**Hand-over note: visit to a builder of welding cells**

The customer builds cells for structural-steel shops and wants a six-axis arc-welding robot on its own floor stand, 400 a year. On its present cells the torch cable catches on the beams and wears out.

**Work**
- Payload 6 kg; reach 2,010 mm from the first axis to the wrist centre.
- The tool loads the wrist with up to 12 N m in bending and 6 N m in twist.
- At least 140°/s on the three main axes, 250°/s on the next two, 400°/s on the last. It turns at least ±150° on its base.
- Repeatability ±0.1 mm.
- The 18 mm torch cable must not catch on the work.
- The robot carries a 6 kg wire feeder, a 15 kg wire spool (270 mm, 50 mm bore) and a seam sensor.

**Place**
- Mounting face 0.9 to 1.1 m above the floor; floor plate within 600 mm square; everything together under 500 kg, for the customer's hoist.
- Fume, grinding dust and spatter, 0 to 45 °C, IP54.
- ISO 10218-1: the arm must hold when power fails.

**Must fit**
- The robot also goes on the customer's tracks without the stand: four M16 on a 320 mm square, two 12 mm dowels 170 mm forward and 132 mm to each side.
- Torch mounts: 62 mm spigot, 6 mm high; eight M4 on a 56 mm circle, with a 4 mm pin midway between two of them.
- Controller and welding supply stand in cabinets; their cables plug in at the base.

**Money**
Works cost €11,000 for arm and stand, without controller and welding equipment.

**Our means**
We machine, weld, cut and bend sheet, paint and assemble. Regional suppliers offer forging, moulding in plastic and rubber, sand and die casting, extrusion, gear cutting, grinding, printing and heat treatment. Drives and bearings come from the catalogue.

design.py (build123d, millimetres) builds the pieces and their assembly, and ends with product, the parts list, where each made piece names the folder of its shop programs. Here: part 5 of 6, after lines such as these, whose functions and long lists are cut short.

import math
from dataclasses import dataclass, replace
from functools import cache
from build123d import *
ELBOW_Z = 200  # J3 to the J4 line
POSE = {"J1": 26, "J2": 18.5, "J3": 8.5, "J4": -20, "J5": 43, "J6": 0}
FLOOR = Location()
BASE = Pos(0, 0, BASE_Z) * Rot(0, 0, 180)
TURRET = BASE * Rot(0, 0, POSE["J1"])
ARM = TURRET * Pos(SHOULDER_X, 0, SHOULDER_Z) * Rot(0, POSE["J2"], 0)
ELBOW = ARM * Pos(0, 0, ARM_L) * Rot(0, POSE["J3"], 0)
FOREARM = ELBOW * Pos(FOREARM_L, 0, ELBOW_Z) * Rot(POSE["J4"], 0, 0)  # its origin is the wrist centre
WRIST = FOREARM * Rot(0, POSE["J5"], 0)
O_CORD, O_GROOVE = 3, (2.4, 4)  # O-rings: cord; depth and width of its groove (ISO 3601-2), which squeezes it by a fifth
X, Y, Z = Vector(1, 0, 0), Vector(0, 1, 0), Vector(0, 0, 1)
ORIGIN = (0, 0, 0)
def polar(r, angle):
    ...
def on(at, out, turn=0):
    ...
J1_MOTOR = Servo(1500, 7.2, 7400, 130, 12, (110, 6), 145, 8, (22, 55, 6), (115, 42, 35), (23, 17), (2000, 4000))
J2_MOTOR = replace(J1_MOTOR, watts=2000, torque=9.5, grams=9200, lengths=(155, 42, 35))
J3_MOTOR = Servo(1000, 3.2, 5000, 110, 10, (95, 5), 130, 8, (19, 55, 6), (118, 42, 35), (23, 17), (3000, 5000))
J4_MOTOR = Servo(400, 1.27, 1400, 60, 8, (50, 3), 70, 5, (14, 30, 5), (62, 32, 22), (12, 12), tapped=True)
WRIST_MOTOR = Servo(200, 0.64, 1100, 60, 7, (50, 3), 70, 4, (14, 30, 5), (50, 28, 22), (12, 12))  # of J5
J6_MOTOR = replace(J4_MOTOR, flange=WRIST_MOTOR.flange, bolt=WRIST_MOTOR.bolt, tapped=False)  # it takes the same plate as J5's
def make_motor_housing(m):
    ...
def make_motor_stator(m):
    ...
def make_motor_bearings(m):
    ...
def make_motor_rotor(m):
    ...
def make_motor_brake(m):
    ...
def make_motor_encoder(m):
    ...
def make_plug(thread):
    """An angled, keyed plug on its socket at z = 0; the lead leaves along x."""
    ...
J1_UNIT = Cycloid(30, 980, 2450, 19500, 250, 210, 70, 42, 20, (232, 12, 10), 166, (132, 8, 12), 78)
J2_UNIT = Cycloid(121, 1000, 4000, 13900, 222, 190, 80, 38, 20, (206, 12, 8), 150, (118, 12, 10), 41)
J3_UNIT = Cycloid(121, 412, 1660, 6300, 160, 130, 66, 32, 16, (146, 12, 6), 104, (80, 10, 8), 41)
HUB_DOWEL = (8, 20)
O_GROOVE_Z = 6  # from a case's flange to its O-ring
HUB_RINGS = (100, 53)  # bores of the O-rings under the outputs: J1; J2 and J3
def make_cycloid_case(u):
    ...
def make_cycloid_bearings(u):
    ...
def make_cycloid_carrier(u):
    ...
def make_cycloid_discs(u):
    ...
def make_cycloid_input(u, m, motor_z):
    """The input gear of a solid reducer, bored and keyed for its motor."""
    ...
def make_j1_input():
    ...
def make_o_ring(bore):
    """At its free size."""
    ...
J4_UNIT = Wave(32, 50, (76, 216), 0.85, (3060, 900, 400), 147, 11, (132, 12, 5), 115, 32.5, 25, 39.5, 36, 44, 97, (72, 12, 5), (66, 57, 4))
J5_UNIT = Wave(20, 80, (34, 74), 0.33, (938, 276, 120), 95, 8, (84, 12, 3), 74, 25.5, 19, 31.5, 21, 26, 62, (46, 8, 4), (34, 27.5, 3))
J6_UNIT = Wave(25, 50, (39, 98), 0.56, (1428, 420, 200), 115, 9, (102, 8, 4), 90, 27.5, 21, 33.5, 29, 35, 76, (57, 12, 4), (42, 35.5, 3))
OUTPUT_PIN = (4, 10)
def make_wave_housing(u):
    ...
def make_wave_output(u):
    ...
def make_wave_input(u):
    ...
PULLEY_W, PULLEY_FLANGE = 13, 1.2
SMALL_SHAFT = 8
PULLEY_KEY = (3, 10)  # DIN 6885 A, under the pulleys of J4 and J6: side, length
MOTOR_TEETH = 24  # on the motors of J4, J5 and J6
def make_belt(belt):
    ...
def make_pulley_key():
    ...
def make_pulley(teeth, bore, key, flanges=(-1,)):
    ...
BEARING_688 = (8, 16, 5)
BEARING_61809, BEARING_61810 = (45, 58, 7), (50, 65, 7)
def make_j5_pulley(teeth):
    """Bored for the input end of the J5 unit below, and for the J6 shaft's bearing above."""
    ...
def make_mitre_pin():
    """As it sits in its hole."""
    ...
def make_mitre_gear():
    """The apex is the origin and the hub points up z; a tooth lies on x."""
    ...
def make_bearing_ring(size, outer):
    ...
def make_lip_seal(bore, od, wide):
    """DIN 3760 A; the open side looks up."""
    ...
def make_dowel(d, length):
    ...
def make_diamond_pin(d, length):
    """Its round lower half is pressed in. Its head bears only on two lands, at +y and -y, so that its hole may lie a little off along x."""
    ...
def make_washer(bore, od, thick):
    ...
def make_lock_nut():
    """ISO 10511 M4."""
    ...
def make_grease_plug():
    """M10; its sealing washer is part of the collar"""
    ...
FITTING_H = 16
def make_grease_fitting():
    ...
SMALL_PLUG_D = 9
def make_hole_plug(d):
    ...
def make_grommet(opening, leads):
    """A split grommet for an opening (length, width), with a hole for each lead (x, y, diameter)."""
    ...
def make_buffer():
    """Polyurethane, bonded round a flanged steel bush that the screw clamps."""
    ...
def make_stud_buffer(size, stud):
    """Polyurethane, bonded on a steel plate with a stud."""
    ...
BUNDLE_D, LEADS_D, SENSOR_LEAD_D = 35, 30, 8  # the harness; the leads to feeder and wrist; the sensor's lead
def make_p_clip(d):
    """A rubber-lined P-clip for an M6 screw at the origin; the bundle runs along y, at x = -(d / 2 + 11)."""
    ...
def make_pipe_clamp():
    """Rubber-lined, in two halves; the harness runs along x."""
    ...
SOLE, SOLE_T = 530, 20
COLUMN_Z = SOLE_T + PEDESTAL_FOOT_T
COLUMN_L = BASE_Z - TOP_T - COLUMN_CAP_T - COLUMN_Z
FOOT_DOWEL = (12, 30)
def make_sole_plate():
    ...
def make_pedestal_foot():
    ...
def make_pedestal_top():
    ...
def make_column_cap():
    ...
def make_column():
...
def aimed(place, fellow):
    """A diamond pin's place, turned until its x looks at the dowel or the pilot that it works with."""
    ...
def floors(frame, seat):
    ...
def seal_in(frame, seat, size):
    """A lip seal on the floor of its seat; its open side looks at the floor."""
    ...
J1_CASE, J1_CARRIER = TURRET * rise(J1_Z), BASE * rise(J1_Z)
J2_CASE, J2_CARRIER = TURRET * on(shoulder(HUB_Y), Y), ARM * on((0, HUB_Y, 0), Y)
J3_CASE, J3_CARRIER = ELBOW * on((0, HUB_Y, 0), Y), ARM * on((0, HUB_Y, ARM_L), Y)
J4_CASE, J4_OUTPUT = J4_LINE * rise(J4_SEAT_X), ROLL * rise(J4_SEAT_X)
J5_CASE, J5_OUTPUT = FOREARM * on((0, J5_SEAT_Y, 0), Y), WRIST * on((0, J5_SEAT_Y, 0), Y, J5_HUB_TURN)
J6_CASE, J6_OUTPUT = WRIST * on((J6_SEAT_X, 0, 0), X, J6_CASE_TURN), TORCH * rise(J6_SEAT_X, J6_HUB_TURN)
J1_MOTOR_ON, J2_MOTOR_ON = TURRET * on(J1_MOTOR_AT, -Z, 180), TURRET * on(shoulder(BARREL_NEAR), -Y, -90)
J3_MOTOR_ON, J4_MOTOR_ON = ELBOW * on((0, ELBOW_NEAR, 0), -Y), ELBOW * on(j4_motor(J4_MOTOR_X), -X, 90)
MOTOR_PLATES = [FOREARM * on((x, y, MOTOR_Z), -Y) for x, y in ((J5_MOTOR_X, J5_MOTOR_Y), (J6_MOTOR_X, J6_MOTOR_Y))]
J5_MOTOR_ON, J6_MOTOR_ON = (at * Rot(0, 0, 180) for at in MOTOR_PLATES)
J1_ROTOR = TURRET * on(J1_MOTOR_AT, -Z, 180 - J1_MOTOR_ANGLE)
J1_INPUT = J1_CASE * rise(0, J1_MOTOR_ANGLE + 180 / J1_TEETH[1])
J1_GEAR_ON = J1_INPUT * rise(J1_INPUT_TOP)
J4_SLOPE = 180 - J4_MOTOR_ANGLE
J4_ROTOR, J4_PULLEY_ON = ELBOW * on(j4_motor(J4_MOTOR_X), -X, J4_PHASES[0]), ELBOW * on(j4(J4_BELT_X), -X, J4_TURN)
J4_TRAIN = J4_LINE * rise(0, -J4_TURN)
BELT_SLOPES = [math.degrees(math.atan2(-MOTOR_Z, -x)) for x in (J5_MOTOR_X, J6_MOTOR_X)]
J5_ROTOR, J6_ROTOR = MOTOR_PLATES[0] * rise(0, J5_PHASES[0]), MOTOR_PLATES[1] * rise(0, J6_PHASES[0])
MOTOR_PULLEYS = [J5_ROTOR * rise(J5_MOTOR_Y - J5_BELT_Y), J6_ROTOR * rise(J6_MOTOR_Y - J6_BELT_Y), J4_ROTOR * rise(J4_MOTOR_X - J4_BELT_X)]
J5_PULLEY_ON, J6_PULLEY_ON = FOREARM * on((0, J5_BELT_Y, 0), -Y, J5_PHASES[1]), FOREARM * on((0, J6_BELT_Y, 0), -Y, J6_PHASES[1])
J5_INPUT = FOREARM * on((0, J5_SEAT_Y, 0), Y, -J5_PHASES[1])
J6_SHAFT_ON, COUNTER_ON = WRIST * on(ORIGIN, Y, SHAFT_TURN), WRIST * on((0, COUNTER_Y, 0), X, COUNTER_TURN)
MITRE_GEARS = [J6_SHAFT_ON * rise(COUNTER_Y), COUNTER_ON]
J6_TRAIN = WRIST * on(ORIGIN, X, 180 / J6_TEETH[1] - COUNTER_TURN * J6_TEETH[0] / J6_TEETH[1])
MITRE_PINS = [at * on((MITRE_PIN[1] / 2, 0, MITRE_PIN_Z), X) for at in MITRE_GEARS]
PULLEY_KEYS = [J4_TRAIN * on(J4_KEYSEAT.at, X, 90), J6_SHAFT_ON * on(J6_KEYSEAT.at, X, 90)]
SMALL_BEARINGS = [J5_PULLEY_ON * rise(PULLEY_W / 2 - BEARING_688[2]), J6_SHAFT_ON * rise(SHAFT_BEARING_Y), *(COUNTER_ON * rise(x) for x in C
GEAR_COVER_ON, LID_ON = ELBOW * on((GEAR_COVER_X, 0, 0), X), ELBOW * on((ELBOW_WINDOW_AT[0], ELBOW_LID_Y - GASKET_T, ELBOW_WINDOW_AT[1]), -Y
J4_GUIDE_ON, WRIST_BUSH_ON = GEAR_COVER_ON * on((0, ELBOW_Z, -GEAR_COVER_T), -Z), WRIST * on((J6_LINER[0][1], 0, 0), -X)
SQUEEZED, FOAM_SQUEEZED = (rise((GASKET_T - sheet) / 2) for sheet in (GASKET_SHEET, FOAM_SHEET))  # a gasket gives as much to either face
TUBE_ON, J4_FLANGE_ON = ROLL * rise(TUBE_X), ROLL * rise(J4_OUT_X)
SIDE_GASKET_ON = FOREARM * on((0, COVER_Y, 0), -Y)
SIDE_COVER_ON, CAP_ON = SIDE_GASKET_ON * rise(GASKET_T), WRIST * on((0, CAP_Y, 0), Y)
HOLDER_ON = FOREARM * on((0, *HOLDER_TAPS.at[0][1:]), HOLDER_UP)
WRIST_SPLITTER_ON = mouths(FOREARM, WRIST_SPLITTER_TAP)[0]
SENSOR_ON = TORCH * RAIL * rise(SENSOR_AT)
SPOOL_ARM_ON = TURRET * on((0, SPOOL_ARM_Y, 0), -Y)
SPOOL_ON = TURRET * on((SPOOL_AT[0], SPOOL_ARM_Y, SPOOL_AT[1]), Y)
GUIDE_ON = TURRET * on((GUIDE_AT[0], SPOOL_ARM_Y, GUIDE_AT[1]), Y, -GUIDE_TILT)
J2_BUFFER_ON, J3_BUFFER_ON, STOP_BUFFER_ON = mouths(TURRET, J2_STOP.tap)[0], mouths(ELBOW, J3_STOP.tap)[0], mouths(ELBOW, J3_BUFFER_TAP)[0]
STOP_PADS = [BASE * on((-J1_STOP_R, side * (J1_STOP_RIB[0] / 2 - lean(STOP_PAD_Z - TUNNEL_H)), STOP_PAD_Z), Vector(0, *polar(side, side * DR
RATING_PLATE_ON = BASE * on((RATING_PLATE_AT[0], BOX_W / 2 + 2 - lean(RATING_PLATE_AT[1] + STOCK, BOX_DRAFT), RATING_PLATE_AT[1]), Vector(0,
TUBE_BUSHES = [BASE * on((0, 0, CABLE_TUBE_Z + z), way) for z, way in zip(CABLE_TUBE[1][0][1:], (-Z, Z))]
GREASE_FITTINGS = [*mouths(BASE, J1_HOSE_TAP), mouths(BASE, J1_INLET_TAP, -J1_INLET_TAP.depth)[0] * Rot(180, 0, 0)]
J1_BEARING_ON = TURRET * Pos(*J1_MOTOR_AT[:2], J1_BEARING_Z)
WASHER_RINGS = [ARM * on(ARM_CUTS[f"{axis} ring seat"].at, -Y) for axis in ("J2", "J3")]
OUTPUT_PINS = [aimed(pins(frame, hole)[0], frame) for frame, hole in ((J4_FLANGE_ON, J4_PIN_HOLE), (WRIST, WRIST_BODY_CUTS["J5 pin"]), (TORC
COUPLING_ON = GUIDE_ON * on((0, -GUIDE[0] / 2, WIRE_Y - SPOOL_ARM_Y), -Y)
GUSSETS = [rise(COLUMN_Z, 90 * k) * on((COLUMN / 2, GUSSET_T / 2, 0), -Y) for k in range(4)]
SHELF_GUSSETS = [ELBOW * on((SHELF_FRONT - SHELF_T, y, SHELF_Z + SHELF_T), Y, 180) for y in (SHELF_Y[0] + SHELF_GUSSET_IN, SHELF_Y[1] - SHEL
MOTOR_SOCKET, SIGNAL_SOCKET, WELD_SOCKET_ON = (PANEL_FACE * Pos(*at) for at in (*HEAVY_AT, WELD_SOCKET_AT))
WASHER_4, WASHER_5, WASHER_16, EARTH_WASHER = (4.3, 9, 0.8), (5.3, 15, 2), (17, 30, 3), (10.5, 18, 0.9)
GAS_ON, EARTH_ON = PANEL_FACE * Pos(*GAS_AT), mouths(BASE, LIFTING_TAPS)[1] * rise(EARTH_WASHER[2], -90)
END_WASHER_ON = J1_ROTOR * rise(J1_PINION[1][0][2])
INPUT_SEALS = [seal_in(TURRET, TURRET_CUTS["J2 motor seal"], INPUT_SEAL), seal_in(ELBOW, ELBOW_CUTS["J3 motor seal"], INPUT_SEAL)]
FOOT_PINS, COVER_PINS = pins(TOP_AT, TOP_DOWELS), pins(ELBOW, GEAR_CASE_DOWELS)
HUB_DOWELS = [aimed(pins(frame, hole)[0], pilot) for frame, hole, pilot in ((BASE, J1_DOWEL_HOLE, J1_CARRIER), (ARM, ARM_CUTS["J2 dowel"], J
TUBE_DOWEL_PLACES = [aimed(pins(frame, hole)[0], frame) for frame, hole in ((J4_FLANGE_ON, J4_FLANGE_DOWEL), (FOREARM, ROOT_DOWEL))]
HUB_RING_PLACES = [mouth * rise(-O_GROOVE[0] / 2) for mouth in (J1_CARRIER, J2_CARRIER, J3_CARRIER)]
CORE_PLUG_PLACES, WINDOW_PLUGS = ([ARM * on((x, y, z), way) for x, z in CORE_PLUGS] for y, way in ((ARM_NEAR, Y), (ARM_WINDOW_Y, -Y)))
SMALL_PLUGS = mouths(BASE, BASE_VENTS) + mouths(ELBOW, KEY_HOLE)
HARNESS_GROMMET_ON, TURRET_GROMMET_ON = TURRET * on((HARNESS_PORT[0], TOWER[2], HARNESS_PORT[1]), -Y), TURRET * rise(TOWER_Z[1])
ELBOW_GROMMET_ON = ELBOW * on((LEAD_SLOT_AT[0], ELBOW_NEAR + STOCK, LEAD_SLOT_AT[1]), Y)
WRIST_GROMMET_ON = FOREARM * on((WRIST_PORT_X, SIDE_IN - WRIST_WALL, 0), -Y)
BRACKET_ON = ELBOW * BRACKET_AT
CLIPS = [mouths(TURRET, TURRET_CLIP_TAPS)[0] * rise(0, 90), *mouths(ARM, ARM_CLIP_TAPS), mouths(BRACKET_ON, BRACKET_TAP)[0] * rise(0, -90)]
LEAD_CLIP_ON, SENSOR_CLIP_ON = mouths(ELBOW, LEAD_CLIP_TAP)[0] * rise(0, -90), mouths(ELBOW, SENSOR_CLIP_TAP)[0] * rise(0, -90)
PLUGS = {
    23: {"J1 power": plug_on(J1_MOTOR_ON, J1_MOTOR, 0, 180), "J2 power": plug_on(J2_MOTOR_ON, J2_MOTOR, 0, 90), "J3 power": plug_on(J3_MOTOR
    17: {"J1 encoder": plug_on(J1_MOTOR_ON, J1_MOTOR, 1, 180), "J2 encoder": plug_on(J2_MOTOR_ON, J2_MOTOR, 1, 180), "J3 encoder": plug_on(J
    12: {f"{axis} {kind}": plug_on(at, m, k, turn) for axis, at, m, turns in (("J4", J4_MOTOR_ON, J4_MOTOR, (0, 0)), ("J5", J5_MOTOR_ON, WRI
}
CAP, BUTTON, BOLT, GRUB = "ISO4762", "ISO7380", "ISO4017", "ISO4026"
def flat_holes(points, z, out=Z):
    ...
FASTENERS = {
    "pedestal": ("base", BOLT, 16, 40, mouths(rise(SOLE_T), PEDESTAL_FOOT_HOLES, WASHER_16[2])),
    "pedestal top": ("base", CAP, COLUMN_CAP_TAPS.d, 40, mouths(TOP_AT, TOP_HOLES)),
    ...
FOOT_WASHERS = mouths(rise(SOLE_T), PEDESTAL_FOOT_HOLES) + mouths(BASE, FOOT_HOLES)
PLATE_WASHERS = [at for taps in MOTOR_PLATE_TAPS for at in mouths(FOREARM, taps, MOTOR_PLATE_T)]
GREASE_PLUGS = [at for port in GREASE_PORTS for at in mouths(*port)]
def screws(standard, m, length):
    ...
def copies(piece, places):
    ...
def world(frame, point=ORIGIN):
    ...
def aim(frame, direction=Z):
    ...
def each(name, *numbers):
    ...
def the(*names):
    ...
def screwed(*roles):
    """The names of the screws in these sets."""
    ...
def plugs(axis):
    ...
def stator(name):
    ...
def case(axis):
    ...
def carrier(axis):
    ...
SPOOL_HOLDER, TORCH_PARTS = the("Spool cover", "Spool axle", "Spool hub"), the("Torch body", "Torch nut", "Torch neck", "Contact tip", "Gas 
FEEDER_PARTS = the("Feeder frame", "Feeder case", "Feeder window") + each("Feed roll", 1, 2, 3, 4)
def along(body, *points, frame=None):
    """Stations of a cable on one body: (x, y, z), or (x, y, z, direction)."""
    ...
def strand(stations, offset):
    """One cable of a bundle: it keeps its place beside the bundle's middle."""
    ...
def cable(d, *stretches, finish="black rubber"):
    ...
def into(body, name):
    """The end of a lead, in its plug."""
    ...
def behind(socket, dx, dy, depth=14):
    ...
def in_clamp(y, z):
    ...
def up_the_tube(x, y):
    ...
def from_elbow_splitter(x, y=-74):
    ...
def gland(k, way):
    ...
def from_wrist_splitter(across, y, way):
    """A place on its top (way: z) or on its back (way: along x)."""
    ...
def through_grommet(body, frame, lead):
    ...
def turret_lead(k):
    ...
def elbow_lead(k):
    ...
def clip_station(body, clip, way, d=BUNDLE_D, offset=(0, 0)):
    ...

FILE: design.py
def in_lead_clip(down, out):
    return clip_station("elbow", LEAD_CLIP_ON, -Y, LEADS_D, (down, out))


def into_feeder(y, z):
    return along("elbow", (FEEDER_X[1] + FEEDER_CAPS[0], y, z, -X))


def wrist_lead(k, *way_to_the_bore):
    """From the elbow's splitter, through J4 on the other side of the blade from the torch cable, to the wrist's."""
    _, z, d = WRIST_LEADS[k]
    bore = along("elbow", *((x, J4_LANES[0], ELBOW_Z + z, X) for x in (-4, 280)))
    port = along("forearm", (-560, -20, z), (-410, -20, z, X)) + through_grommet("forearm", WRIST_GROMMET_ON, WRIST_LEADS[k]) + along("forearm", (-340, -103, z, X))
    return cable(d, gland(2 + k, Z), *way_to_the_bore, bore, port, from_wrist_splitter(z - WRIST_SPLITTER_AT[1], -103, X))


# The harness climbs the outer face of the lower arm, and crosses J2 and J3 in free bows between clips, long enough for their whole ranges.
BUNDLE = [
    *along("base", (0, -6, CABLE_TUBE_Z - 8, Z), (0, -6, ROOF_Z, Z)),
    *along("turret", (0, 5, 8, Z), frame=HARNESS_GROMMET_ON),
    *clip_station("turret", CLIPS[0], -Y),
    *along("turret", (157, -218, 338), (232, -236, 368), (284, -240, 440), (292, -240, 540)),
    *(station for clip in CLIPS[1:-1] for station in clip_station("arm", clip, Y)),
    *along("arm", (-37, -238, 646), (-61, -238, 765)),
    *along("elbow", (26, -238, 60)),
    *clip_station("elbow", CLIPS[-1], Y),
]
POWER_TRUNK, SIGNAL_TRUNK, WELDING_CABLE, GAS_HOSE = (strand(BUNDLE, Vector(polar(r, angle))) for r, angle in ((9.5, 205), (10.5, 315), (9.5, 65), (13.5, 135)))
SENSOR_LEAD_END = [
    *along("forearm", (90, 50, 50, Vector(60, -25, 25))),
    *along("flange", (ADAPTER_X - 4, 0, ADAPTER_EYE_Y, X), (ADAPTER_FACE + 4, 0, ADAPTER_EYE_Y, X)),
    *along("flange", (0, SENSOR[1] - 14, -58, Z), frame=SENSOR_ON),
]
TORCH_ARCH = along("forearm", (-340, 0, 0, X), (-222, 0, 29, Vector(7, 0, 3))) + along("wrist", (WRIST_BACK - 12, 0, 0, X))  # it is free, and bows as J5 asks
GLAND = HEAVY_H + HOOD_H + 23
WIRE_OFF = tuple(Vector(SPOOL_AT) + Vector(polar(COIL_D / 2, 180 + GUIDE_TILT)))  # where the wire leaves the coil
# The controller and the welding supply stand in cabinets of their own; their cables end at the base's panel
# Rails:
#   motors     310 V DC link, from 3 x 220 V, 16 A; one servo amplifier an axis, in the controller
#   brakes     24 V, 4 A, from the controller's power supply; one relay output an axis
#   encoders   5 V, 1.5 A, from the amplifiers; 3.6 V, 0.2 mA from the battery board while the controller is off
#   sensors    24 V, 0.5 A, from the controller's power supply
#   feeder     24 V, 4 A, from the welding supply
#   arc        14 to 34 V, 350 A at 60 % duty, from the welding supply, on 70 mm2; it returns by the work's own lead
# Loads. The motor socket has a 40 A module for each of J1 to J3, two six-pole 16 A modules for J4 to J6, and a twelve-pole one for the brakes; all else takes the signal socket:
#   J1 motor   8 A, 24 A peak; brake 0.9 A: amplifier and brake relay 1; 40 A contacts, 2.5 mm2 lead, plug M23
#   J2 motor   10 A, 30 A peak; brake 0.9 A: amplifier and brake relay 2; 40 A contacts, 2.5 mm2 lead, plug M23
#   J3 motor   5 A, 15 A peak; brake 0.7 A: amplifier and brake relay 3; 1.5 mm2 in the power trunk, elbow splitter, plug M23
#   J4 motor   2.8 A, 8.4 A peak; brake 0.3 A: amplifier and brake relay 4; 0.75 mm2 in the power trunk, elbow splitter, plug M12
#   J5 motor   1.6 A, 5 A peak; brake 0.3 A: amplifier and brake relay 5; 0.5 mm2 in the power trunk, elbow splitter, wrist power lead, wrist splitter, plug M12
#   J6 motor   2.8 A, 8.4 A peak; brake 0.3 A: amplifier and brake relay 6; 0.75 mm2, by the same way as J5's
#   every amplifier trips on overload, behind the cabinet's breaker
#   encoders   each on its amplifier's serial input: J1 and J2 by leads of their own, J3 to J6 by the signal trunk and the splitters
#   feeder motor and gas valve   the welding supply's feeder outputs: signal trunk, elbow splitter, feeder lead
#   seam sensor   the controller's Ethernet port: signal trunk, elbow splitter, sensor lead
#   collision contact   a safety input of the controller: torch cable, feeder lead, signal trunk
#   stop buttons   on cabinet and pendant, two channels: they open the drives' contactor and the brake relays, and end arc and wire feed
# The arm has no fan. Its earth runs in the motor cable, and by a lead of its own from the foot.
CABLES = [
    # from the cabinets, and the earth lead
    cable(20, along("base", (0, 0, GLAND, Z), frame=MOTOR_SOCKET), along("base", (-518, 45, 30, -Z), (-470, 42, -110), (-453, 40, -260, -Z), (-453, 40, -880, -Z), (-560, 40, -999, -X))),
    cable(14, along("base", (0, 0, GLAND, Z), frame=SIGNAL_SOCKET), along("base", (-492, 57, -12, -Z), (-456, 63, -109), (-447, 57, -260, -Z), (-447, 57, -880, -Z), (-560, 60, -1002, -X))),
    cable(14, along("base", (0, 48, 25, Y), frame=WELD_SOCKET_ON), along("base", (-385, -45, -100), (-447, 22, -300, -Z), (-447, 22, -880, -Z), (-560, 20, -1002, -X))),
    cable(10, along("base", (0, 0, 26, Z), frame=GAS_ON), along("base", (-405, -18, 0, -Z), (-425, 15, -140), (-433, 42, -300, -Z), (-433, 42, -880, -Z), (-540, 76, -1004, -X))),
    cable(14, along("base", (34, 0, 5.6, X), frame=EARTH_ON), along("base", (140, -276, -39, -Z), (138, -200, -260), (120, -150, -560, -Z), (110, -170, -860), (110, -330, -1002, -Y))),
    # J3 to J6 power with the brakes; their encoders, the feeder and the sensors; welding current; shielding gas
    cable(16, behind(MOTOR_SOCKET, -24, 0), in_clamp(-8, 11), along("base", (-75, -8, 72, X)), POWER_TRUNK, along("elbow", (136, -216, 161)), gland(0, -Z)),
    cable(14, behind(SIGNAL_SOCKET, -20, 0), in_clamp(0, -15), along("base", (-80, -14, 30, X)), SIGNAL_TRUNK, along("elbow", (159, -205, 142)), gland(1, -Z)),
    cable(16, behind(WELD_SOCKET_ON, 0, 0, 26), in_clamp(-13, -5), along("base", (-80, -2, 50, X)), WELDING_CABLE, along("elbow", (159, -153, 195)), in_lead_clip(-5.5, -4), into_feeder(-30, 262)),
    cable(8, behind(GAS_ON, 0, 0, 22), in_clamp(0, -1), along("base", (-66, 6, 84, X)), GAS_HOSE, along("elbow", (112, -186, 194)), in_lead_clip(-6, 9), into_feeder(-38, 244)),
    # J1 and J2 motors
    cable(10, behind(MOTOR_SOCKET, 6, 0), in_clamp(7, 15), along("base", (-70, 18, 92, X)), up_the_tube(-14, 12), turret_lead(0), along("turret", (-36, -14, 490)), into("turret", "J1 power")),
    cable(10, behind(MOTOR_SOCKET, 20, 0), in_clamp(9, 4), along("base", (-45, 21, 70, X)), up_the_tube(16, 9), turret_lead(1), along("turret", (62, 20, 462, X), (131, 28, 433, X), (190, 82, 435, Y)), into("turret", "J2 power")),
    cable(7, behind(SIGNAL_SOCKET, 20, 0), in_clamp(18, -2), along("base", (-60, 32, 59, X)), up_the_tube(-4, 19), turret_lead(2), along("turret", (-16, -2, 540)), into("turret", "J1 encoder")),
    cable(7, behind(SIGNAL_SOCKET, 6, 0), in_clamp(11, -8), along("base", (-50, 42, 48, X)), up_the_tube(6, 19), turret_lead(3), along("turret", (44, 28, 460, X), (89, 30, 456, X), (124, 65, 452, Y), (123, 194, 452, Y)), into("turret", "J2 encoder")),
    # the encoders' battery, with a loop that lets the hatch come out; the grease hose of J1
    cable(4, along("base", (BOARD_PLUG_X, 0, BOARD_T + 7, Z), frame=BOARD_FACE), along("base", (-245, -92, 90), (-272, -70, 160, Y), (-272, -35, 110, -Z), (-280, 5, 72, Y)), along("base", (-25, -11, -14, Z), frame=SIGNAL_SOCKET)),
    cable(8, along("base", (0, 0, FITTING_H, Z), frame=GREASE_FITTINGS[1]), along("base", (0, 0, FITTING_H, -Z), frame=GREASE_FITTINGS[0])),
    # J3 and J4 motors
    cable(10, from_elbow_splitter(102), along("elbow", (100, -14, 74, Y)), elbow_lead(0), along("elbow", (98, 130, 87)), into("elbow", "J3 power")),
    cable(7, from_elbow_splitter(113), along("elbow", (113, -14, 67, Y)), elbow_lead(1), along("elbow", (78, 168, 72)), into("elbow", "J3 encoder")),
    cable(6, from_elbow_splitter(128), along("elbow", (128, -16, 81, Y)), elbow_lead(2), into("elbow", "J4 power")),
    cable(6, from_elbow_splitter(152), along("elbow", (151, -16, 82, Y)), elbow_lead(3), into("elbow", "J4 encoder")),
    # the feeder's motor and gas valve; the hose to that valve, in the feeder's base
    cable(8, gland(4, Z), along("elbow", (118, -143, 214)), in_lead_clip(6.5, -9), into_feeder(-20, 244)),
    cable(8, along("elbow", (FEEDER_X[0] - FEEDER_CAPS[1], 48, 258, -X), (-425, 52, 190, -Z), (FEEDER_X[0] - 8, 48, 120, X))),
    # power and encoders of the wrist motors
    wrist_lead(0, along("elbow", (100, -141, 216)), in_lead_clip(4.5, 9.5), along("elbow", (-62, -64, 216, Vector(0, 7, -3)))),
    wrist_lead(1, along("elbow", (104, -141, 200)), in_lead_clip(11, 1), along("elbow", (-45, -58, 221, Vector(0, 7, -2)))),
    cable(6, from_wrist_splitter(13, -104, -X), along("forearm", (-374, -102, 56, Z)), into("forearm", "J6 power")),
    cable(6, from_wrist_splitter(13, -96, -X), along("forearm", (-368, -90, 46, Z), (-370, -62, 70, Y)), into("forearm", "J6 encoder")),
    cable(6, from_wrist_splitter(9, -102, Z), along("forearm", (-289, -92, 60)), into("forearm", "J5 power")),
    cable(6, from_wrist_splitter(17, -96, Z), along("forearm", (-280, -56, 70, Y)), into("forearm", "J5 encoder")),
    # torch cable: current, wire, gas and the collision contact; its sleeve under the arch
    # It is pushed in from the flange, by a power pin no thicker than itself; the sleeve is split, and is wrapped on afterwards
    cable(18, along("elbow", *((x, J4_LANES[1], ELBOW_Z, X) for x in (FEEDER_X[1] + TORCH_SOCKET_L, 280))), TORCH_ARCH, along("wrist", (WRIST_BACK, 0, 0, X)), along("flange", (TORCH_X - 12, 0, 0, X))),
    cable(32, TORCH_ARCH),
    # the seam sensor's lead, and the green sleeve over its end. Its last clip is on the elbow: from there it lies loose over the tube, and its loop pays out for J4, J5 and J6
    cable(
        SENSOR_LEAD_D, gland(5, Z), along("elbow", (170, -142, 213), (201, -94, 279)), clip_station("elbow", SENSOR_CLIP_ON, Y, SENSOR_LEAD_D),
        along("elbow", (325, -46, 300), (385, 8, 277), (446, 74, 248), (510, 77, 161), (551, 23, 36), (571, -28, -97), (632, -57, -175), (763, -56, -172)),
        along("forearm", (-140, 75, -270), (-69, 78, -154), (-18, 80, -42), (30, 70, 19)), SENSOR_LEAD_END,
    ),
    cable(10, SENSOR_LEAD_END, finish="#5f9e52 plastic"),
    # welding wire, and its 2 m conduit from the guide to the feeder
    cable(1.2, along("turret", (WIRE_OFF[0], WIRE_Y, WIRE_OFF[1])), along("turret", (0, 0, -GUIDE[0], Z), frame=COUPLING_ON), finish="copper"),
    cable(10, along("turret", (0, 0, COUPLING[2], Z), frame=COUPLING_ON), along("turret", (-478, 245, 787), (-608, 228, 901), (-807, 163, 1053), (-876, 68, 1341), (-649, 16, 1538)), along("elbow", (-660, -3, 169), (FEEDER_X[0] - 36, 0, ELBOW_Z, X))),
]


# ================================================================== order of assembly
def put(names, frame, way=Z, travel=60):
    return {"put": names if isinstance(names, list) else [names if names.startswith("@") else f"{names}-1"], "from": aim(frame, way), "travel": travel}


def led(names, frame, *moves):
    return {"put": names, "path": [aim(frame, move) for move in moves]}


def drive_in(*roles):
    return [put(screwed(role), FASTENERS[role][4][0], Z, FASTENERS[role][3] + 5) for role in roles]


def round_the_corner(names, places, middle, rise_by, out_by=160):
    """For what comes in from the side, and then along its axis."""
    steps = []
    for name, at in zip(names, places):
        way, away = Vector(aim(at)), at.position - middle.position
        steps.append({"put": [name], "path": [list(way * rise_by), list((away - way * away.dot(way)).normalized() * out_by)]})
    return steps


def group(name, first, *steps):
    return {"group": name, "steps": [{"put": first}, *steps]}


def plug_in(axis, frame):
    return put(plugs(axis), frame, X, 20)


def motor(name):
    return stator(name) + the(f"{name} rotor")


def cycloid(axis):
    return case(axis) + carrier(axis) + the(f"{axis} reducer input")


def wave(axis):
    return the(*(f"{axis} reducer {part}" for part in ("housing", "output", "input")))


def bearing(k):
    return [f"Bearing 688 inner-{k}", f"Bearing 688 outer-{k}"]


def belt_on(axis):
    """With its motor slid inward, a belt is hooked round the motor's pulley and pushed over the open side of the other. The motor is then drawn back and screwed down."""
    return {"put": the(f"{axis} belt"), "in_place": "wound"}


def one_by_one(name, places, numbers, travel=20):
    return [put(each(name, k), places[k - 1], Z, travel) for k in numbers]


def wrist_drive(axis, name, k, at):
    return [
        group(f"{axis} drive", motor(name), put(each("Motor plate", k), at), *drive_in(f"{axis} motor"), put(each("Motor pulley", k), at), *drive_in(f"{axis} motor pulley"), plug_in(axis, at)),
        put(f"@{axis} drive", at, Z, 130),
        belt_on(axis),
        put(each("Washer M4", 2 * k - 1, 2 * k), at, Z, 10),
        *drive_in(f"{axis} plate"),
    ]


ORDER = [
    {"put": the("Sole plate")},
    group("pedestal", the("Pedestal foot"), put("Column", FLOOR), *(put(each("Gusset", k + 1), at, X) for k, at in enumerate(GUSSETS)), put("Column cap", FLOOR)),
    put("@pedestal", FLOOR),
    put(each("Washer M16", 1, 2, 3, 4), FLOOR, Z, 10),
    *drive_in("pedestal"),
    # The top is laid level on a bed of steel-filled epoxy, which takes up the welded cap's warp, and is screwed tight once that has set; the bed is not drawn
    put("Pedestal top", FLOOR), *drive_in("pedestal top"),
    put(the("Foot dowel", "Foot diamond pin"), FLOOR),
    group("J1 unit", cycloid("J1"), put("J1 gear", BASE), *drive_in("J1 gear")),
    group(
        "foot", the("Base"), put("Hub dowel", BASE), put("Cable tube", BASE, -Z, 320), *one_by_one("Tube bush", TUBE_BUSHES, (1, 2), 170), put("J1 hub O-ring", BASE, Z, 140),
        *one_by_one("Stop pad", STOP_PADS, (1, 2)), put("Rating plate", RATING_PLATE_ON), put(each("Small plug", 1, 2, 3, 4), BASE),
        put("Grease fitting", BASE, -Z, 170), led(each("Grease fitting", 2), BASE, Y * 15, Z * -80), *one_by_one("Grease plug", GREASE_PLUGS, (7,)),
        led(the("Harness clamp"), BASE, Z * 10, X * -160), *drive_in("harness clamp"),
    ),
    group("J1", the("Turret"), put("Tube seal", BASE, -Z, 150), put("@J1 unit", BASE, -Z, 150), *drive_in("J1 case"), put("@foot", BASE, -Z, 200), *drive_in("J1 hub")),
    put("@J1", FLOOR),
    *round_the_corner(each("Washer M16", 5, 6, 7, 8), FOOT_WASHERS[4:], BASE, 10),
    *round_the_corner(screwed("base"), FASTENERS["base"][4], BASE, 52),
    put("Earth washer", BASE, Z, 10), put("Earth lug", BASE, Z, 10), *round_the_corner(screwed("earth"), FASTENERS["earth"][4], BASE, 30),
    put(the("J1 bearing inner", "J1 bearing outer"), BASE, Z, 130), put("J1 seal", BASE), put("Turret grommet", BASE, Z, 15), put("Harness grommet", HARNESS_GROMMET_ON, Z, 15),
    group("pinion plug", the("End washer"), put("Pinion O-ring", J1_ROTOR, Z, 10)),
    group("J1 drive", motor("J1 motor"), put("J1 pinion", J1_ROTOR), put("@pinion plug", J1_ROTOR, Z, 110), *drive_in("J1 pinion")),
    put("@J1 drive", BASE, Z, 170),
    *drive_in("J1 motor"),
    put(cycloid("J2"), J2_CASE, -Z, 130),
    *drive_in("J2 case"),
    put("Input seal", J2_CASE), put(each("Grease plug", 2, 3), J2_CASE, Z, 30),
    put(motor("J2 motor"), J2_CASE, Z, 70),
    *drive_in("J2 motor", "J2 input"),
    *one_by_one("Grease plug", GREASE_PLUGS, (1,)),
    put("J2 buffer", J2_BUFFER_ON, Z, 25),
    *drive_in("hoist blank"),
    put("Rear buffer", BASE),
    group("lower arm", the("Lower arm"), put(each("Hub dowel", 2, 3), J2_CASE), put(each("Arm hub O-ring", 1, 2), J2_CASE), put(each("Core plug", 1, 2), J2_CASE), put(each("Window plug", 1, 2), J2_CASE, -Z), put(each("Grease plug", 5, 6), J2_CASE, -Z)),
    put("@lower arm", J2_CASE, -Z),
    put("J2 washer ring", WASHER_RINGS[0], Z, 90), *drive_in("J2 hub"),
    group("J4 unit", wave("J4"), put("J4 shaft", J4_LINE, -Z), *drive_in("J4 shaft")),
    group("J4 drive", motor("J4 motor"), put(each("Motor pulley", 3), J4_ROTOR), *drive_in("J4 motor pulley")),
    group("J4 cover", the("Gear cover"), put("J4 guide", J4_GUIDE_ON, Z, 290), put("J4 liner", J4_LINE, Z, 290)),  # the bond cures in the robot, with the liner's far end in its bush
    group("lid", the("Elbow splitter"), put("Elbow lid", LID_ON), *drive_in("elbow splitter")),
    group(
        "elbow", the("Elbow housing"), put("Elbow grommet", ELBOW_GROMMET_ON, Z, 15),
        put(cycloid("J3"), J3_CASE, -Z, 130), *drive_in("J3 case"), put(each("Input seal", 2), J3_CASE), put(motor("J3 motor"), J3_CASE, Z, 70), *drive_in("J3 motor", "J3 input"),
        put(each("Grease plug", 4), ELBOW, -Z, 15), put("Stop buffer", J3_CASE, -Z), *drive_in("stop buffer"), put("J3 buffer", J3_BUFFER_ON, Z, 25),
        put("@J4 unit", J4_LINE, Z, 240), *drive_in("J4 case"), put(the("J4 bearing inner", "J4 bearing outer"), J4_LINE, -Z),
        led(the("Pulley key"), J4_PULLEY_ON, X * 4, Z * 40), put("J4 pulley", J4_LINE, -Z), led(screwed("J4 pulley"), J4_PULLEY_ON, X * 26, Z * 40), *one_by_one("Small plug", SMALL_PLUGS, (5,)),
        led(["@J4 drive"], ELBOW, X * 31, Y * 120), belt_on("J4"), put(each("Washer M5", 1, 2, 3, 4), J4_ROTOR), *drive_in("J4 motor"),
        put(the("Cover dowel", "Cover diamond pin"), J4_LINE, -Z), put("Gear gasket", J4_LINE, -Z), put("@J4 cover", J4_LINE, -Z, 300), *drive_in("gear cover"),
        put("Lid gasket", LID_ON), put("@lid", LID_ON), *drive_in("elbow lid"), plug_in("J3", J3_MOTOR_ON), plug_in("J4", J4_MOTOR_ON),
    ),
    put("@elbow", J3_CASE),
    put("J3 washer ring", WASHER_RINGS[1], Z, 90), *drive_in("J3 hub"),
    group("tube", the("J4 flange"), put("Liner bush", J4_LINE, -Z), put("Output pin", J4_LINE, -Z), put("Tube dowel", J4_LINE), put("Forearm tube", J4_LINE), *drive_in("tube")),
    put("@tube", J4_LINE), *drive_in("J4 flange"),  # with a long bit, down the tube
    group("counter", the("Countershaft"), put(bearing(4), COUNTER_ON, -Z), put(each("Spacer", 2), COUNTER_ON, -Z), put(bearing(3), COUNTER_ON, -Z), put("Spacer", COUNTER_ON, -Z)),
    group("J6 shaft", the("J6 shaft"), put("Mitre gear", J6_SHAFT_ON), *one_by_one("Mitre pin", MITRE_PINS, (1,))),
    group("wrist body", the("Wrist body"), put(each("Output pin", 2), J5_CASE, -Z), put("J6 liner", J6_CASE, Z, 100)),
    group("flange", the("Tool flange"), put("Tool pin", TORCH), put(each("Output pin", 3), TORCH, -Z), put("J6 seal", TORCH, -Z)),
    group("J6 unit", wave("J6"), put("J6 gear", J6_CASE, -Z), *drive_in("J6 gear")),
    group(
        "wrist", the("Wrist arm"),
        put(each("Tube dowel", 2), FOREARM, -X), put(wave("J5"), J5_CASE), *drive_in("J5 case"), put("J5 pulley", J5_PULLEY_ON), *drive_in("J5 pulley"),
        put("@wrist body", J5_CASE), *drive_in("J5 hub"), put(bearing(2), J6_SHAFT_ON), put("Shaft seal", J6_SHAFT_ON),
        put("@counter", COUNTER_ON, Z, 110), led(each("Mitre gear", 2), WRIST, X * -11, Y * 50), *one_by_one("Mitre pin", MITRE_PINS, (2,), 40),
        put("@J6 shaft", J6_SHAFT_ON, Z, 130), put(bearing(1), J5_PULLEY_ON), put("Pulley spacer", J5_PULLEY_ON), *one_by_one("Pulley key", PULLEY_KEYS, (2,), 10), put("J6 pulley", J6_PULLEY_ON), *drive_in("J6 pulley"),
        put("Wrist cap", CAP_ON), *drive_in("cap"), put("Wrist bush", WRIST_BUSH_ON, Z, 20),
        put("@J6 unit", J6_CASE, Z, 90), *drive_in("J6 case"), *one_by_one("Grease plug", GREASE_PLUGS, (8, 9)),
        put("@flange", J6_CASE), *drive_in("tool flange"),
        put("Wrist grommet", WRIST_GROMMET_ON), put("Wrist splitter", WRIST_SPLITTER_ON), *drive_in("wrist splitter"),
        # each endless belt is slipped over its pulleys, and tensioned by sliding its motor plate before that is tightened
        *wrist_drive("J5", "Wrist motor", 1, J5_MOTOR_ON), *wrist_drive("J6", "J6 motor", 2, J6_MOTOR_ON),
        put("Hump plug", FOREARM, Y), put("Side gasket", SIDE_COVER_ON), put("Side cover", SIDE_COVER_ON), *drive_in("side cover"),
        put("Cable holder", HOLDER_ON), *drive_in("holder", "blanks"),
    ),
    put("@wrist", J4_LINE),
    *round_the_corner(screwed("wrist arm"), FASTENERS["wrist arm"][4], J4_LINE, 28),
    plug_in("J1", J1_MOTOR_ON), plug_in("J2", J2_MOTOR_ON),
    put("Harness bracket", BRACKET_ON), *drive_in("bracket"), *one_by_one("Harness clip", CLIPS, range(1, 6)), put("Lead clip", LEAD_CLIP_ON), put("Sensor clip", SENSOR_CLIP_ON),
    *drive_in("turret clip", "arm clips", "arm front", "bracket clip", "lead clip", "sensor clip"),
    group(
        "panel", the("Connector panel"),
        put(the("Motor socket", "Motor plug"), PANEL_AT), put(the("Heavy socket", "Heavy plug"), PANEL_AT), *drive_in("sockets"), put(each("Lock nut M4", *range(1, 9)), PANEL_AT, -Z),
        put("Welding socket", PANEL_AT), put("Gas fitting", PANEL_AT), put(the("Welding socket nut", "Gas fitting nut"), PANEL_AT, -Z),
    ),
    # The leads are made off with the panel a hand's length out, and drawn up through the loose clamp as it closes; the clamp is then tightened through the hatch.
    put("Panel gasket", PANEL_AT), put("@panel", PANEL_AT), *drive_in("panel"),
    group("hatch", the("Battery cover"), put(each("Standoff", 1, 2, 3, 4), HATCH_ON), put("Battery board", HATCH_ON, -Z), *drive_in("board")),
    put("Battery gasket", HATCH_ON), put("@hatch", HATCH_ON), *drive_in("hatch"),
    put("Torch adapter", TORCH), put("Collision mount", TORCH), *drive_in("collision mount"),
    group("sensor", the("Sensor rail"), put(the("Seam sensor", "Sensor shield"), SENSOR_ON, Y), *drive_in("sensor")),
    put("@sensor", TORCH), *drive_in("rail"), put(TORCH_PARTS, TORCH),
    group("shelf", the("Feeder shelf"), put(each("Shelf gusset", 1, 2), ELBOW)),
    put("@shelf", J4_LINE, -Z, 20), *drive_in("shelf"), put(FEEDER_PARTS, ELBOW), *drive_in("feeder"),
    group("spool holder", the("Spool arm"), put(SPOOL_HOLDER, SPOOL_ON), *drive_in("spool holder"), put("Wire guide", SPOOL_ON), *drive_in("wire guide"), put("Conduit coupling", COUPLING_ON)),
    put("@spool holder", SPOOL_ON), *drive_in("spool arm"),
    put(the("Spool", "Wire coil"), SPOOL_ON, Z, 140), put("Spool nut", SPOOL_ON),
]


# ================================================================== at work
def pose(seconds, *angles, **more):
    """J1 to J6 and the spool, in degrees from where they are drawn."""
    return {"move": dict(zip((*POSE, "spool"), angles)), "seconds": seconds, **more}


SHOW = [
    # a straight, level seam of 600 mm, at a steady torch angle; the spool pays out wire
    pose(0.6, -5.6, -4.2, 5.1, 2.4, -2.5, -6.6, 45, steady=True),
    pose(0.6, -11.7, -7.3, 8.8, 5.5, -4.5, -14.5, 90, steady=True),
    pose(0.6, -18.1, -9.4, 11.1, 9.5, -6, -23.3, 135, steady=True),
    pose(0.6, -24.7, -10.2, 12.1, 14, -6.9, -32.9, 180, steady=True),
    pose(0.5, -24.7, -13.7, 1.8, 15.4, 6.8, -34.8),  # lift off
    pose(1.4, -170, -45, 25, 60, -50, 90),  # round to where the nozzle is cleaned
    pose(1.7, 0, 0, 0, 0, 0, 0),  # back for the next pass
]
SHIELDING_GAS = {"of": "gas", "bar": 0.5, "in": world(TORCH, (0, 0, TORCH_X - 6)), "out": world(TORCH * TIP, (5.5, 0, NOZZLE_L - 2)), "bore": 2}  # through the torch
GRAMS = {"arm": 195000, "pedestal": 165000, "welding equipment": 31000}


if __name__ == "__main__":
    assembly = Compound(children=[
        FLOOR * make_sole_plate(),  # Sole plate-1
        rise(SOLE_T) * make_pedestal_foot(),  # Pedestal foot-1
        rise(COLUMN_Z) * make_column(),  # Column-1
        *copies(make_gusset(), GUSSETS),  # Gusset
        rise(COLUMN_Z + COLUMN_L) * make_column_cap(),  # Column cap-1
        TOP_AT * make_pedestal_top(),  # Pedestal top-1
        *copies(make_washer(*WASHER_16), FOOT_WASHERS),  # Washer M16
        FOOT_PINS[0] * make_dowel(*FOOT_DOWEL),  # Foot dowel-1
        aimed(FOOT_PINS[1], FOOT_PINS[0]) * make_diamond_pin(*FOOT_DOWEL),  # Foot diamond pin-1
        BASE * make_base(),  # Base-1
        BASE * rise(CABLE_TUBE_Z) * make_cable_tube(),  # Cable tube-1
        *copies(make_tube_bush(), TUBE_BUSHES),  # Tube bush
        *copies(make_stop_pad(), STOP_PADS),  # Stop pad
        RATING_PLATE_ON * make_rating_plate(),  # Rating plate-1
        *copies(make_grease_fitting(), GREASE_FITTINGS),  # Grease fitting
        *copies(make_hole_plug(SMALL_PLUG_D), SMALL_PLUGS),  # Small plug
        STOP_BUFFER_ON * make_buffer(),  # Stop buffer-1
        J3_BUFFER_ON * make_stud_buffer(J3_STOP.size, J3_STOP.stud),  # J3 buffer-1
        BASE * Pos(*CLAMP_AT) * make_pipe_clamp(),  # Harness clamp-1
        HUB_RING_PLACES[0] * make_o_ring(HUB_RINGS[0]),  # J1 hub O-ring-1
        PANEL_AT * rise(-GASKET_T) * FOAM_SQUEEZED * make_panel_gasket(),  # Panel gasket-1
        PANEL_AT * make_panel(),  # Connector panel-1
        HATCH_ON * rise(-GASKET_T) * FOAM_SQUEEZED * make_battery_gasket(),  # Battery gasket-1
        HATCH_ON * make_battery_cover(),  # Battery cover-1
        *copies(make_standoff(), mouths(HATCH_ON, flat_holes(STANDOFFS, PANEL_T, -Z))),  # Standoff
        BOARD_FACE * make_battery_board(),  # Battery board-1
        MOTOR_SOCKET * make_heavy_socket(HEAVY_SPANS[0]),  # Motor socket-1

        MOTOR_SOCKET * make_heavy_hood(HEAVY_SPANS[0]),  # Motor plug-1
        SIGNAL_SOCKET * make_heavy_socket(HEAVY_SPANS[1]),  # Heavy socket-1
        SIGNAL_SOCKET * make_heavy_hood(HEAVY_SPANS[1]),  # Heavy plug-1
        *copies(make_lock_nut(), mouths(PANEL_AT, flat_holes(HEAVY_HOLES, 0, -Z))),  # Lock nut M4
        WELD_SOCKET_ON * make_weld_socket(),  # Welding socket-1
        WELD_SOCKET_ON * rise(-PANEL_T) * make_panel_nut(WELD_SOCKET_D),  # Welding socket nut-1
        GAS_ON * make_gas_fitting(),  # Gas fitting-1
        GAS_ON * rise(-PANEL_T) * make_panel_nut(GAS_D),  # Gas fitting nut-1
        EARTH_ON * rise(-EARTH_WASHER[2]) * make_washer(*EARTH_WASHER),  # Earth washer-1
        EARTH_ON * make_earth_lug(),  # Earth lug-1
        TURRET * make_turret(),  # Turret-1
        J1_CASE * make_cycloid_case(J1_UNIT),  # J1 reducer case-1
        J1_CASE * rise(J1_UNIT.seat + O_GROOVE_Z + O_GROOVE[1] / 2) * make_o_ring(J1_UNIT.body - 2 * O_GROOVE[0]),  # J1 reducer O-ring-1
        J1_CASE * make_cycloid_bearings(J1_UNIT),  # J1 reducer bearings-1
        J1_CARRIER * make_cycloid_discs(J1_UNIT),  # J1 reducer discs-1
        J1_CARRIER * make_cycloid_carrier(J1_UNIT),  # J1 reducer carrier-1
        J1_INPUT * make_j1_input(),  # J1 reducer input-1
        J1_GEAR_ON * make_j1_gear(),  # J1 gear-1
        J1_ROTOR * make_j1_pinion(),  # J1 pinion-1
        END_WASHER_ON * make_end_washer(),  # End washer-1
        END_WASHER_ON * rise(END_WASHER[2] / 2) * make_o_ring(END_RING),  # Pinion O-ring-1
        J1_BEARING_ON * make_bearing_ring(BEARING_61810, False),  # J1 bearing inner-1
        J1_BEARING_ON * make_bearing_ring(BEARING_61810, True),  # J1 bearing outer-1
        J1_MOTOR_ON * make_motor_housing(J1_MOTOR),  # J1 motor housing-1
        J1_MOTOR_ON * make_motor_stator(J1_MOTOR),  # J1 motor stator-1
        J1_MOTOR_ON * make_motor_bearings(J1_MOTOR),  # J1 motor bearings-1
        J1_MOTOR_ON * make_motor_brake(J1_MOTOR),  # J1 motor brake-1
        J1_MOTOR_ON * make_motor_encoder(J1_MOTOR),  # J1 motor encoder-1
        J1_ROTOR * make_motor_rotor(J1_MOTOR),  # J1 motor rotor-1
        seal_in(TURRET, TURRET_CUTS["tube seal"], TUBE_SEAL) * rise(TUBE_SEAL[2]) * Rot(180, 0, 0) * make_lip_seal(*TUBE_SEAL),  # Tube seal-1
        seal_in(TURRET, TURRET_CUTS["J1 motor seal"], J1_SEAL) * make_lip_seal(*J1_SEAL),  # J1 seal-1
        *copies(make_lip_seal(*INPUT_SEAL), INPUT_SEALS),  # Input seal
        *copies(make_diamond_pin(*HUB_DOWEL), HUB_DOWELS),  # Hub dowel
        *copies(make_grease_plug(), GREASE_PLUGS),  # Grease plug
        J2_CASE * make_cycloid_case(J2_UNIT),  # J2 reducer case-1
        J2_CASE * rise(J2_UNIT.seat + O_GROOVE_Z + O_GROOVE[1] / 2) * make_o_ring(J2_UNIT.body - 2 * O_GROOVE[0]),  # J2 reducer O-ring-1
        J2_CASE * make_cycloid_bearings(J2_UNIT),  # J2 reducer bearings-1
        J2_CARRIER * make_cycloid_discs(J2_UNIT),  # J2 reducer discs-1
        J2_CARRIER * make_cycloid_carrier(J2_UNIT),  # J2 reducer carrier-1
        J2_CASE * rise(0, 90) * make_cycloid_input(J2_UNIT, J2_MOTOR, BARREL_NEAR - HUB_Y),  # J2 reducer input-1
        J2_MOTOR_ON * make_motor_housing(J2_MOTOR),  # J2 motor housing-1
        J2_MOTOR_ON * make_motor_stator(J2_MOTOR),  # J2 motor stator-1
        J2_MOTOR_ON * make_motor_bearings(J2_MOTOR),  # J2 motor bearings-1
        J2_MOTOR_ON * make_motor_brake(J2_MOTOR),  # J2 motor brake-1
        J2_MOTOR_ON * make_motor_encoder(J2_MOTOR),  # J2 motor encoder-1
        J2_MOTOR_ON * make_motor_rotor(J2_MOTOR),  # J2 motor rotor-1
        J2_BUFFER_ON * make_stud_buffer(J2_STOP.size, J2_STOP.stud),  # J2 buffer-1
        TURRET * Pos(*REAR_BUFFER_AT) * make_stud_buffer(REAR_BUFFER, REAR_BUFFER_STUD),  # Rear buffer-1
        ARM * make_lower_arm(),  # Lower arm-1
        *copies(make_o_ring(HUB_RINGS[1]), HUB_RING_PLACES[1:]),  # Arm hub O-ring
        *copies(make_hole_plug(CORE_PLUG_D), CORE_PLUG_PLACES),  # Core plug
        *copies(make_hole_plug(ARM_WINDOW_D), WINDOW_PLUGS),  # Window plug
        WASHER_RINGS[0] * make_j2_washer_ring(),  # J2 washer ring-1
        WASHER_RINGS[1] * make_j3_washer_ring(),  # J3 washer ring-1
        HARNESS_GROMMET_ON * make_grommet((HARNESS_PORT_D, HARNESS_PORT_D), [(0, 4, BUNDLE_D + 2)]),  # Harness grommet-1
        TURRET_GROMMET_ON * make_grommet((LEAD_PORT_D, LEAD_PORT_D), TURRET_LEADS),  # Turret grommet-1
        ELBOW_GROMMET_ON * make_grommet(LEAD_SLOT, ELBOW_LEADS),  # Elbow grommet-1
        *copies(make_p_clip(BUNDLE_D), CLIPS),  # Harness clip
        BRACKET_ON * make_harness_bracket(),  # Harness bracket-1
        LEAD_CLIP_ON * make_p_clip(LEADS_D),  # Lead clip-1
        SENSOR_CLIP_ON * make_p_clip(SENSOR_LEAD_D),  # Sensor clip-1
        ELBOW * make_elbow_housing(),  # Elbow housing-1
        J3_CASE * make_cycloid_case(J3_UNIT),  # J3 reducer case-1
        J3_CASE * rise(J3_UNIT.seat + O_GROOVE_Z + O_GROOVE[1] / 2) * make_o_ring(J3_UNIT.body - 2 * O_GROOVE[0]),  # J3 reducer O-ring-1
        J3_CASE * make_cycloid_bearings(J3_UNIT),  # J3 reducer bearings-1
        J3_CARRIER * make_cycloid_discs(J3_UNIT),  # J3 reducer discs-1
        J3_CARRIER * make_cycloid_carrier(J3_UNIT),  # J3 reducer carrier-1
        J3_CASE * make_cycloid_input(J3_UNIT, J3_MOTOR, ELBOW_NEAR - HUB_Y),  # J3 reducer input-1
        J3_MOTOR_ON * make_motor_housing(J3_MOTOR),  # J3 motor housing-1
        J3_MOTOR_ON * make_motor_stator(J3_MOTOR),  # J3 motor stator-1
        J3_MOTOR_ON * make_motor_bearings(J3_MOTOR),  # J3 motor bearings-1
        J3_MOTOR_ON * make_motor_brake(J3_MOTOR),  # J3 motor brake-1
        J3_MOTOR_ON * make_motor_encoder(J3_MOTOR),  # J3 motor encoder-1
        J3_MOTOR_ON * make_motor_rotor(J3_MOTOR),  # J3 motor rotor-1
        LID_ON * rise(-GASKET_T) * FOAM_SQUEEZED * make_lid_gasket(),  # Lid gasket-1
        LID_ON * make_elbow_lid(),  # Elbow lid-1
        LID_ON * make_elbow_splitter(),  # Elbow splitter-1
        J4_MOTOR_ON * make_motor_housing(J4_MOTOR),  # J4 motor housing-1
        J4_MOTOR_ON * make_motor_stator(J4_MOTOR),  # J4 motor stator-1
        J4_MOTOR_ON * make_motor_bearings(J4_MOTOR),  # J4 motor bearings-1
        J4_MOTOR_ON * make_motor_brake(J4_MOTOR),  # J4 motor brake-1
        J4_MOTOR_ON * make_motor_encoder(J4_MOTOR),  # J4 motor encoder-1
        J4_ROTOR * make_motor_rotor(J4_MOTOR),  # J4 motor rotor-1
        *copies(make_washer(*WASHER_5), mouths(ELBOW, J4_MOTOR_HOLES)),  # Washer M5
        ELBOW * on(j4_motor(J4_BELT_X), -X, J4_SLOPE) * make_belt(J4_BELT),  # J4 belt-1
        J4_PULLEY_ON * make_pulley(J4_BELT[2], J4_PULLEY_BORE, PULLEY_KEY[0]),  # J4 pulley-1
        *copies(make_pulley_key(), PULLEY_KEYS),  # Pulley key
        J4_TRAIN * make_j4_shaft(),  # J4 shaft-1
        J4_TRAIN * rise(GEAR_FLOOR_X) * make_bearing_ring(BEARING_61809, False),  # J4 bearing inner-1
        J4_LINE * rise(GEAR_FLOOR_X) * make_bearing_ring(BEARING_61809, True),  # J4 bearing outer-1
        COVER_PINS[1] * make_dowel(*SMALL_DOWEL),  # Cover dowel-1
        aimed(COVER_PINS[0], COVER_PINS[1]) * make_diamond_pin(*SMALL_DOWEL),  # Cover diamond pin-1
        GEAR_COVER_ON * SQUEEZED * make_gear_gasket(),  # Gear gasket-1
        GEAR_COVER_ON * make_gear_cover(),  # Gear cover-1
        J4_LINE * make_j4_liner(),  # J4 liner-1
        J4_GUIDE_ON * make_j4_guide(),  # J4 guide-1
        J4_CASE * make_wave_housing(J4_UNIT),  # J4 reducer housing-1
        J4_OUTPUT * make_wave_output(J4_UNIT),  # J4 reducer output-1
        J4_TRAIN * rise(J4_SEAT_X) * make_wave_input(J4_UNIT),  # J4 reducer input-1
        J4_FLANGE_ON * make_j4_flange(),  # J4 flange-1
        J4_FLANGE_ON * make_liner_bush(),  # Liner bush-1
        *copies(make_diamond_pin(*OUTPUT_PIN), OUTPUT_PINS),  # Output pin
        *copies(make_diamond_pin(*SMALL_DOWEL), TUBE_DOWEL_PLACES),  # Tube dowel
        TUBE_ON * make_forearm_tube(),  # Forearm tube-1
        FOREARM * make_wrist_arm(),  # Wrist arm-1
        FOREARM * on(WRIST_ARM_CUTS["plug hole"].at, Y) * make_hole_plug(HUMP_PLUG_D),  # Hump plug-1
        *copies(make_motor_plate(), MOTOR_PLATES),  # Motor plate
        *copies(make_washer(*WASHER_4), PLATE_WASHERS),  # Washer M4
        J5_MOTOR_ON * make_motor_housing(WRIST_MOTOR),  # Wrist motor housing-1
        J5_MOTOR_ON * make_motor_stator(WRIST_MOTOR),  # Wrist motor stator-1
        J5_MOTOR_ON * make_motor_bearings(WRIST_MOTOR),  # Wrist motor bearings-1
        J5_MOTOR_ON * make_motor_brake(WRIST_MOTOR),  # Wrist motor brake-1
        J5_MOTOR_ON * make_motor_encoder(WRIST_MOTOR),  # Wrist motor encoder-1
        J5_ROTOR * make_motor_rotor(WRIST_MOTOR),  # Wrist motor rotor-1
        J6_MOTOR_ON * make_motor_housing(J6_MOTOR),  # J6 motor housing-1
        J6_MOTOR_ON * make_motor_stator(J6_MOTOR),  # J6 motor stator-1
        J6_MOTOR_ON * make_motor_bearings(J6_MOTOR),  # J6 motor bearings-1
        J6_MOTOR_ON * make_motor_brake(J6_MOTOR),  # J6 motor brake-1
        J6_MOTOR_ON * make_motor_encoder(J6_MOTOR),  # J6 motor encoder-1
        J6_ROTOR * make_motor_rotor(J6_MOTOR),  # J6 motor rotor-1
        *copies(make_pulley(MOTOR_TEETH, *WRIST_MOTOR.shaft[::2], (1, -1)), MOTOR_PULLEYS),  # Motor pulley
        J5_PULLEY_ON * make_j5_pulley(J5_BELT[2]),  # J5 pulley-1
        J6_PULLEY_ON * make_pulley(J6_BELT[2], SMALL_SHAFT, PULLEY_KEY[0]),  # J6 pulley-1
        MOTOR_PLATES[0] * rise(J5_MOTOR_Y - J5_BELT_Y, BELT_SLOPES[0]) * make_belt(J5_BELT),  # J5 belt-1
        MOTOR_PLATES[1] * rise(J6_MOTOR_Y - J6_BELT_Y, BELT_SLOPES[1]) * make_belt(J6_BELT),  # J6 belt-1
        WRIST_SPLITTER_ON * make_wrist_splitter(),  # Wrist splitter-1
        WRIST_GROMMET_ON * make_grommet((WRIST_PORT_D, WRIST_PORT_D), WRIST_LEADS),  # Wrist grommet-1
        SIDE_GASKET_ON * SQUEEZED * make_side_gasket(),  # Side gasket-1
        SIDE_COVER_ON * make_side_cover(),  # Side cover-1
        HOLDER_ON * make_cable_holder(),  # Cable holder-1
        J5_CASE * make_wave_housing(J5_UNIT),  # J5 reducer housing-1
        J5_OUTPUT * make_wave_output(J5_UNIT),  # J5 reducer output-1
        J5_INPUT * make_wave_input(J5_UNIT),  # J5 reducer input-1
        WRIST * make_wrist_body(),  # Wrist body-1
        J6_SHAFT_ON * make_j6_shaft(),  # J6 shaft-1
        floors(WRIST, WRIST_BODY_CUTS["shaft seal"]) * make_lip_seal(*SHAFT_SEAL),  # Shaft seal-1
        COUNTER_ON * make_countershaft(),  # Countershaft-1
        *copies(make_mitre_gear(), MITRE_GEARS),  # Mitre gear
        *copies(make_mitre_pin(), MITRE_PINS),  # Mitre pin
        *copies(make_bearing_ring(BEARING_688, False), SMALL_BEARINGS),  # Bearing 688 inner

        *copies(make_bearing_ring(BEARING_688, True), SMALL_BEARINGS),  # Bearing 688 outer
        *copies(make_spacer(), (COUNTER_ON * rise(x) for x, _ in SPACERS)),  # Spacer
        J5_PULLEY_ON * rise(PULLEY_W / 2) * make_pulley_spacer(),  # Pulley spacer-1
        J6_TRAIN * make_j6_gear(),  # J6 gear-1
        J6_CASE * make_wave_housing(J6_UNIT),  # J6 reducer housing-1
        J6_OUTPUT * make_wave_output(J6_UNIT),  # J6 reducer output-1
        J6_TRAIN * rise(J6_SEAT_X) * make_wave_input(J6_UNIT),  # J6 reducer input-1
        WRIST * on(ORIGIN, X) * make_j6_liner(),  # J6 liner-1
        WRIST_BUSH_ON * make_wrist_bush(),  # Wrist bush-1
        CAP_ON * make_wrist_cap(),  # Wrist cap-1
        TORCH * make_tool_flange(),  # Tool flange-1
        TORCH * on((0, 0, J6_SEAL_X), -Z) * make_lip_seal(*J6_SEAL),  # J6 seal-1
        aimed(pins(TORCH, TOOL_PIN_HOLE)[0], TORCH) * make_diamond_pin(*TOOL_PIN),  # Tool pin-1
        TORCH * make_torch_adapter(),  # Torch adapter-1
        TORCH * make_collision_mount(),  # Collision mount-1
        TORCH * make_torch_body(),  # Torch body-1
        TORCH * make_torch_nut(),  # Torch nut-1
        TORCH * make_torch_neck(),  # Torch neck-1
        TORCH * TIP * make_contact_tip(),  # Contact tip-1
        TORCH * TIP * make_gas_nozzle(),  # Gas nozzle-1
        TORCH * make_sensor_rail(),  # Sensor rail-1
        SENSOR_ON * make_sensor(),  # Seam sensor-1
        SENSOR_ON * make_sensor_shield(),  # Sensor shield-1
        ELBOW * make_feeder_shelf(),  # Feeder shelf-1
        *copies(make_shelf_gusset(), SHELF_GUSSETS),  # Shelf gusset
        ELBOW * make_feeder_frame(),  # Feeder frame-1
        ELBOW * make_feeder_case(),  # Feeder case-1
        ELBOW * make_feeder_window(),  # Feeder window-1
        *copies(make_feed_roll(), (ELBOW * on(at, Y) for at in FEED_ROLLS)),  # Feed roll
        SPOOL_ARM_ON * make_spool_arm(),  # Spool arm-1
        GUIDE_ON * make_wire_guide(),  # Wire guide-1
        COUPLING_ON * make_conduit_coupling(),  # Conduit coupling-1
        SPOOL_ON * make_spool_cover(),  # Spool cover-1
        SPOOL_ON * make_spool_axle(),  # Spool axle-1
        SPOOL_ON * make_spool_hub(),  # Spool hub-1
        SPOOL_ON * make_spool_nut(),  # Spool nut-1
        SPOOL_ON * rise(SPOOL_Z) * make_spool(),  # Spool-1
        SPOOL_ON * rise(SPOOL_Z) * make_wire_coil(),  # Wire coil-1
        *copies(make_plug(23), PLUGS[23].values()),  # Plug M23
        *copies(make_plug(17), PLUGS[17].values()),  # Plug M17
        *copies(make_plug(12), PLUGS[12].values()),  # Plug M12
        *screws(BOLT, 10, 20),  # Bolt M10x20
        *screws(BOLT, 16, 40),  # Bolt M16x40
        *screws(BOLT, 16, 45),  # Bolt M16x45
        *screws(GRUB, 4, 4),  # Set screw M4x4
        *screws(CAP, 3, 10),  # Cap screw M3x10
        *screws(CAP, 3, 12),  # Cap screw M3x12
        *screws(CAP, 3, 16),  # Cap screw M3x16
        *screws(CAP, 4, 12),  # Cap screw M4x12
        *screws(CAP, 4, 16),  # Cap screw M4x16
        *screws(CAP, 4, 25),  # Cap screw M4x25
        *screws(CAP, 4, 30),  # Cap screw M4x30
        *screws(CAP, 4, 50),  # Cap screw M4x50
        *screws(CAP, 5, 16),  # Cap screw M5x16
        *screws(CAP, 5, 20),  # Cap screw M5x20
        *screws(CAP, 6, 12),  # Cap screw M6x12
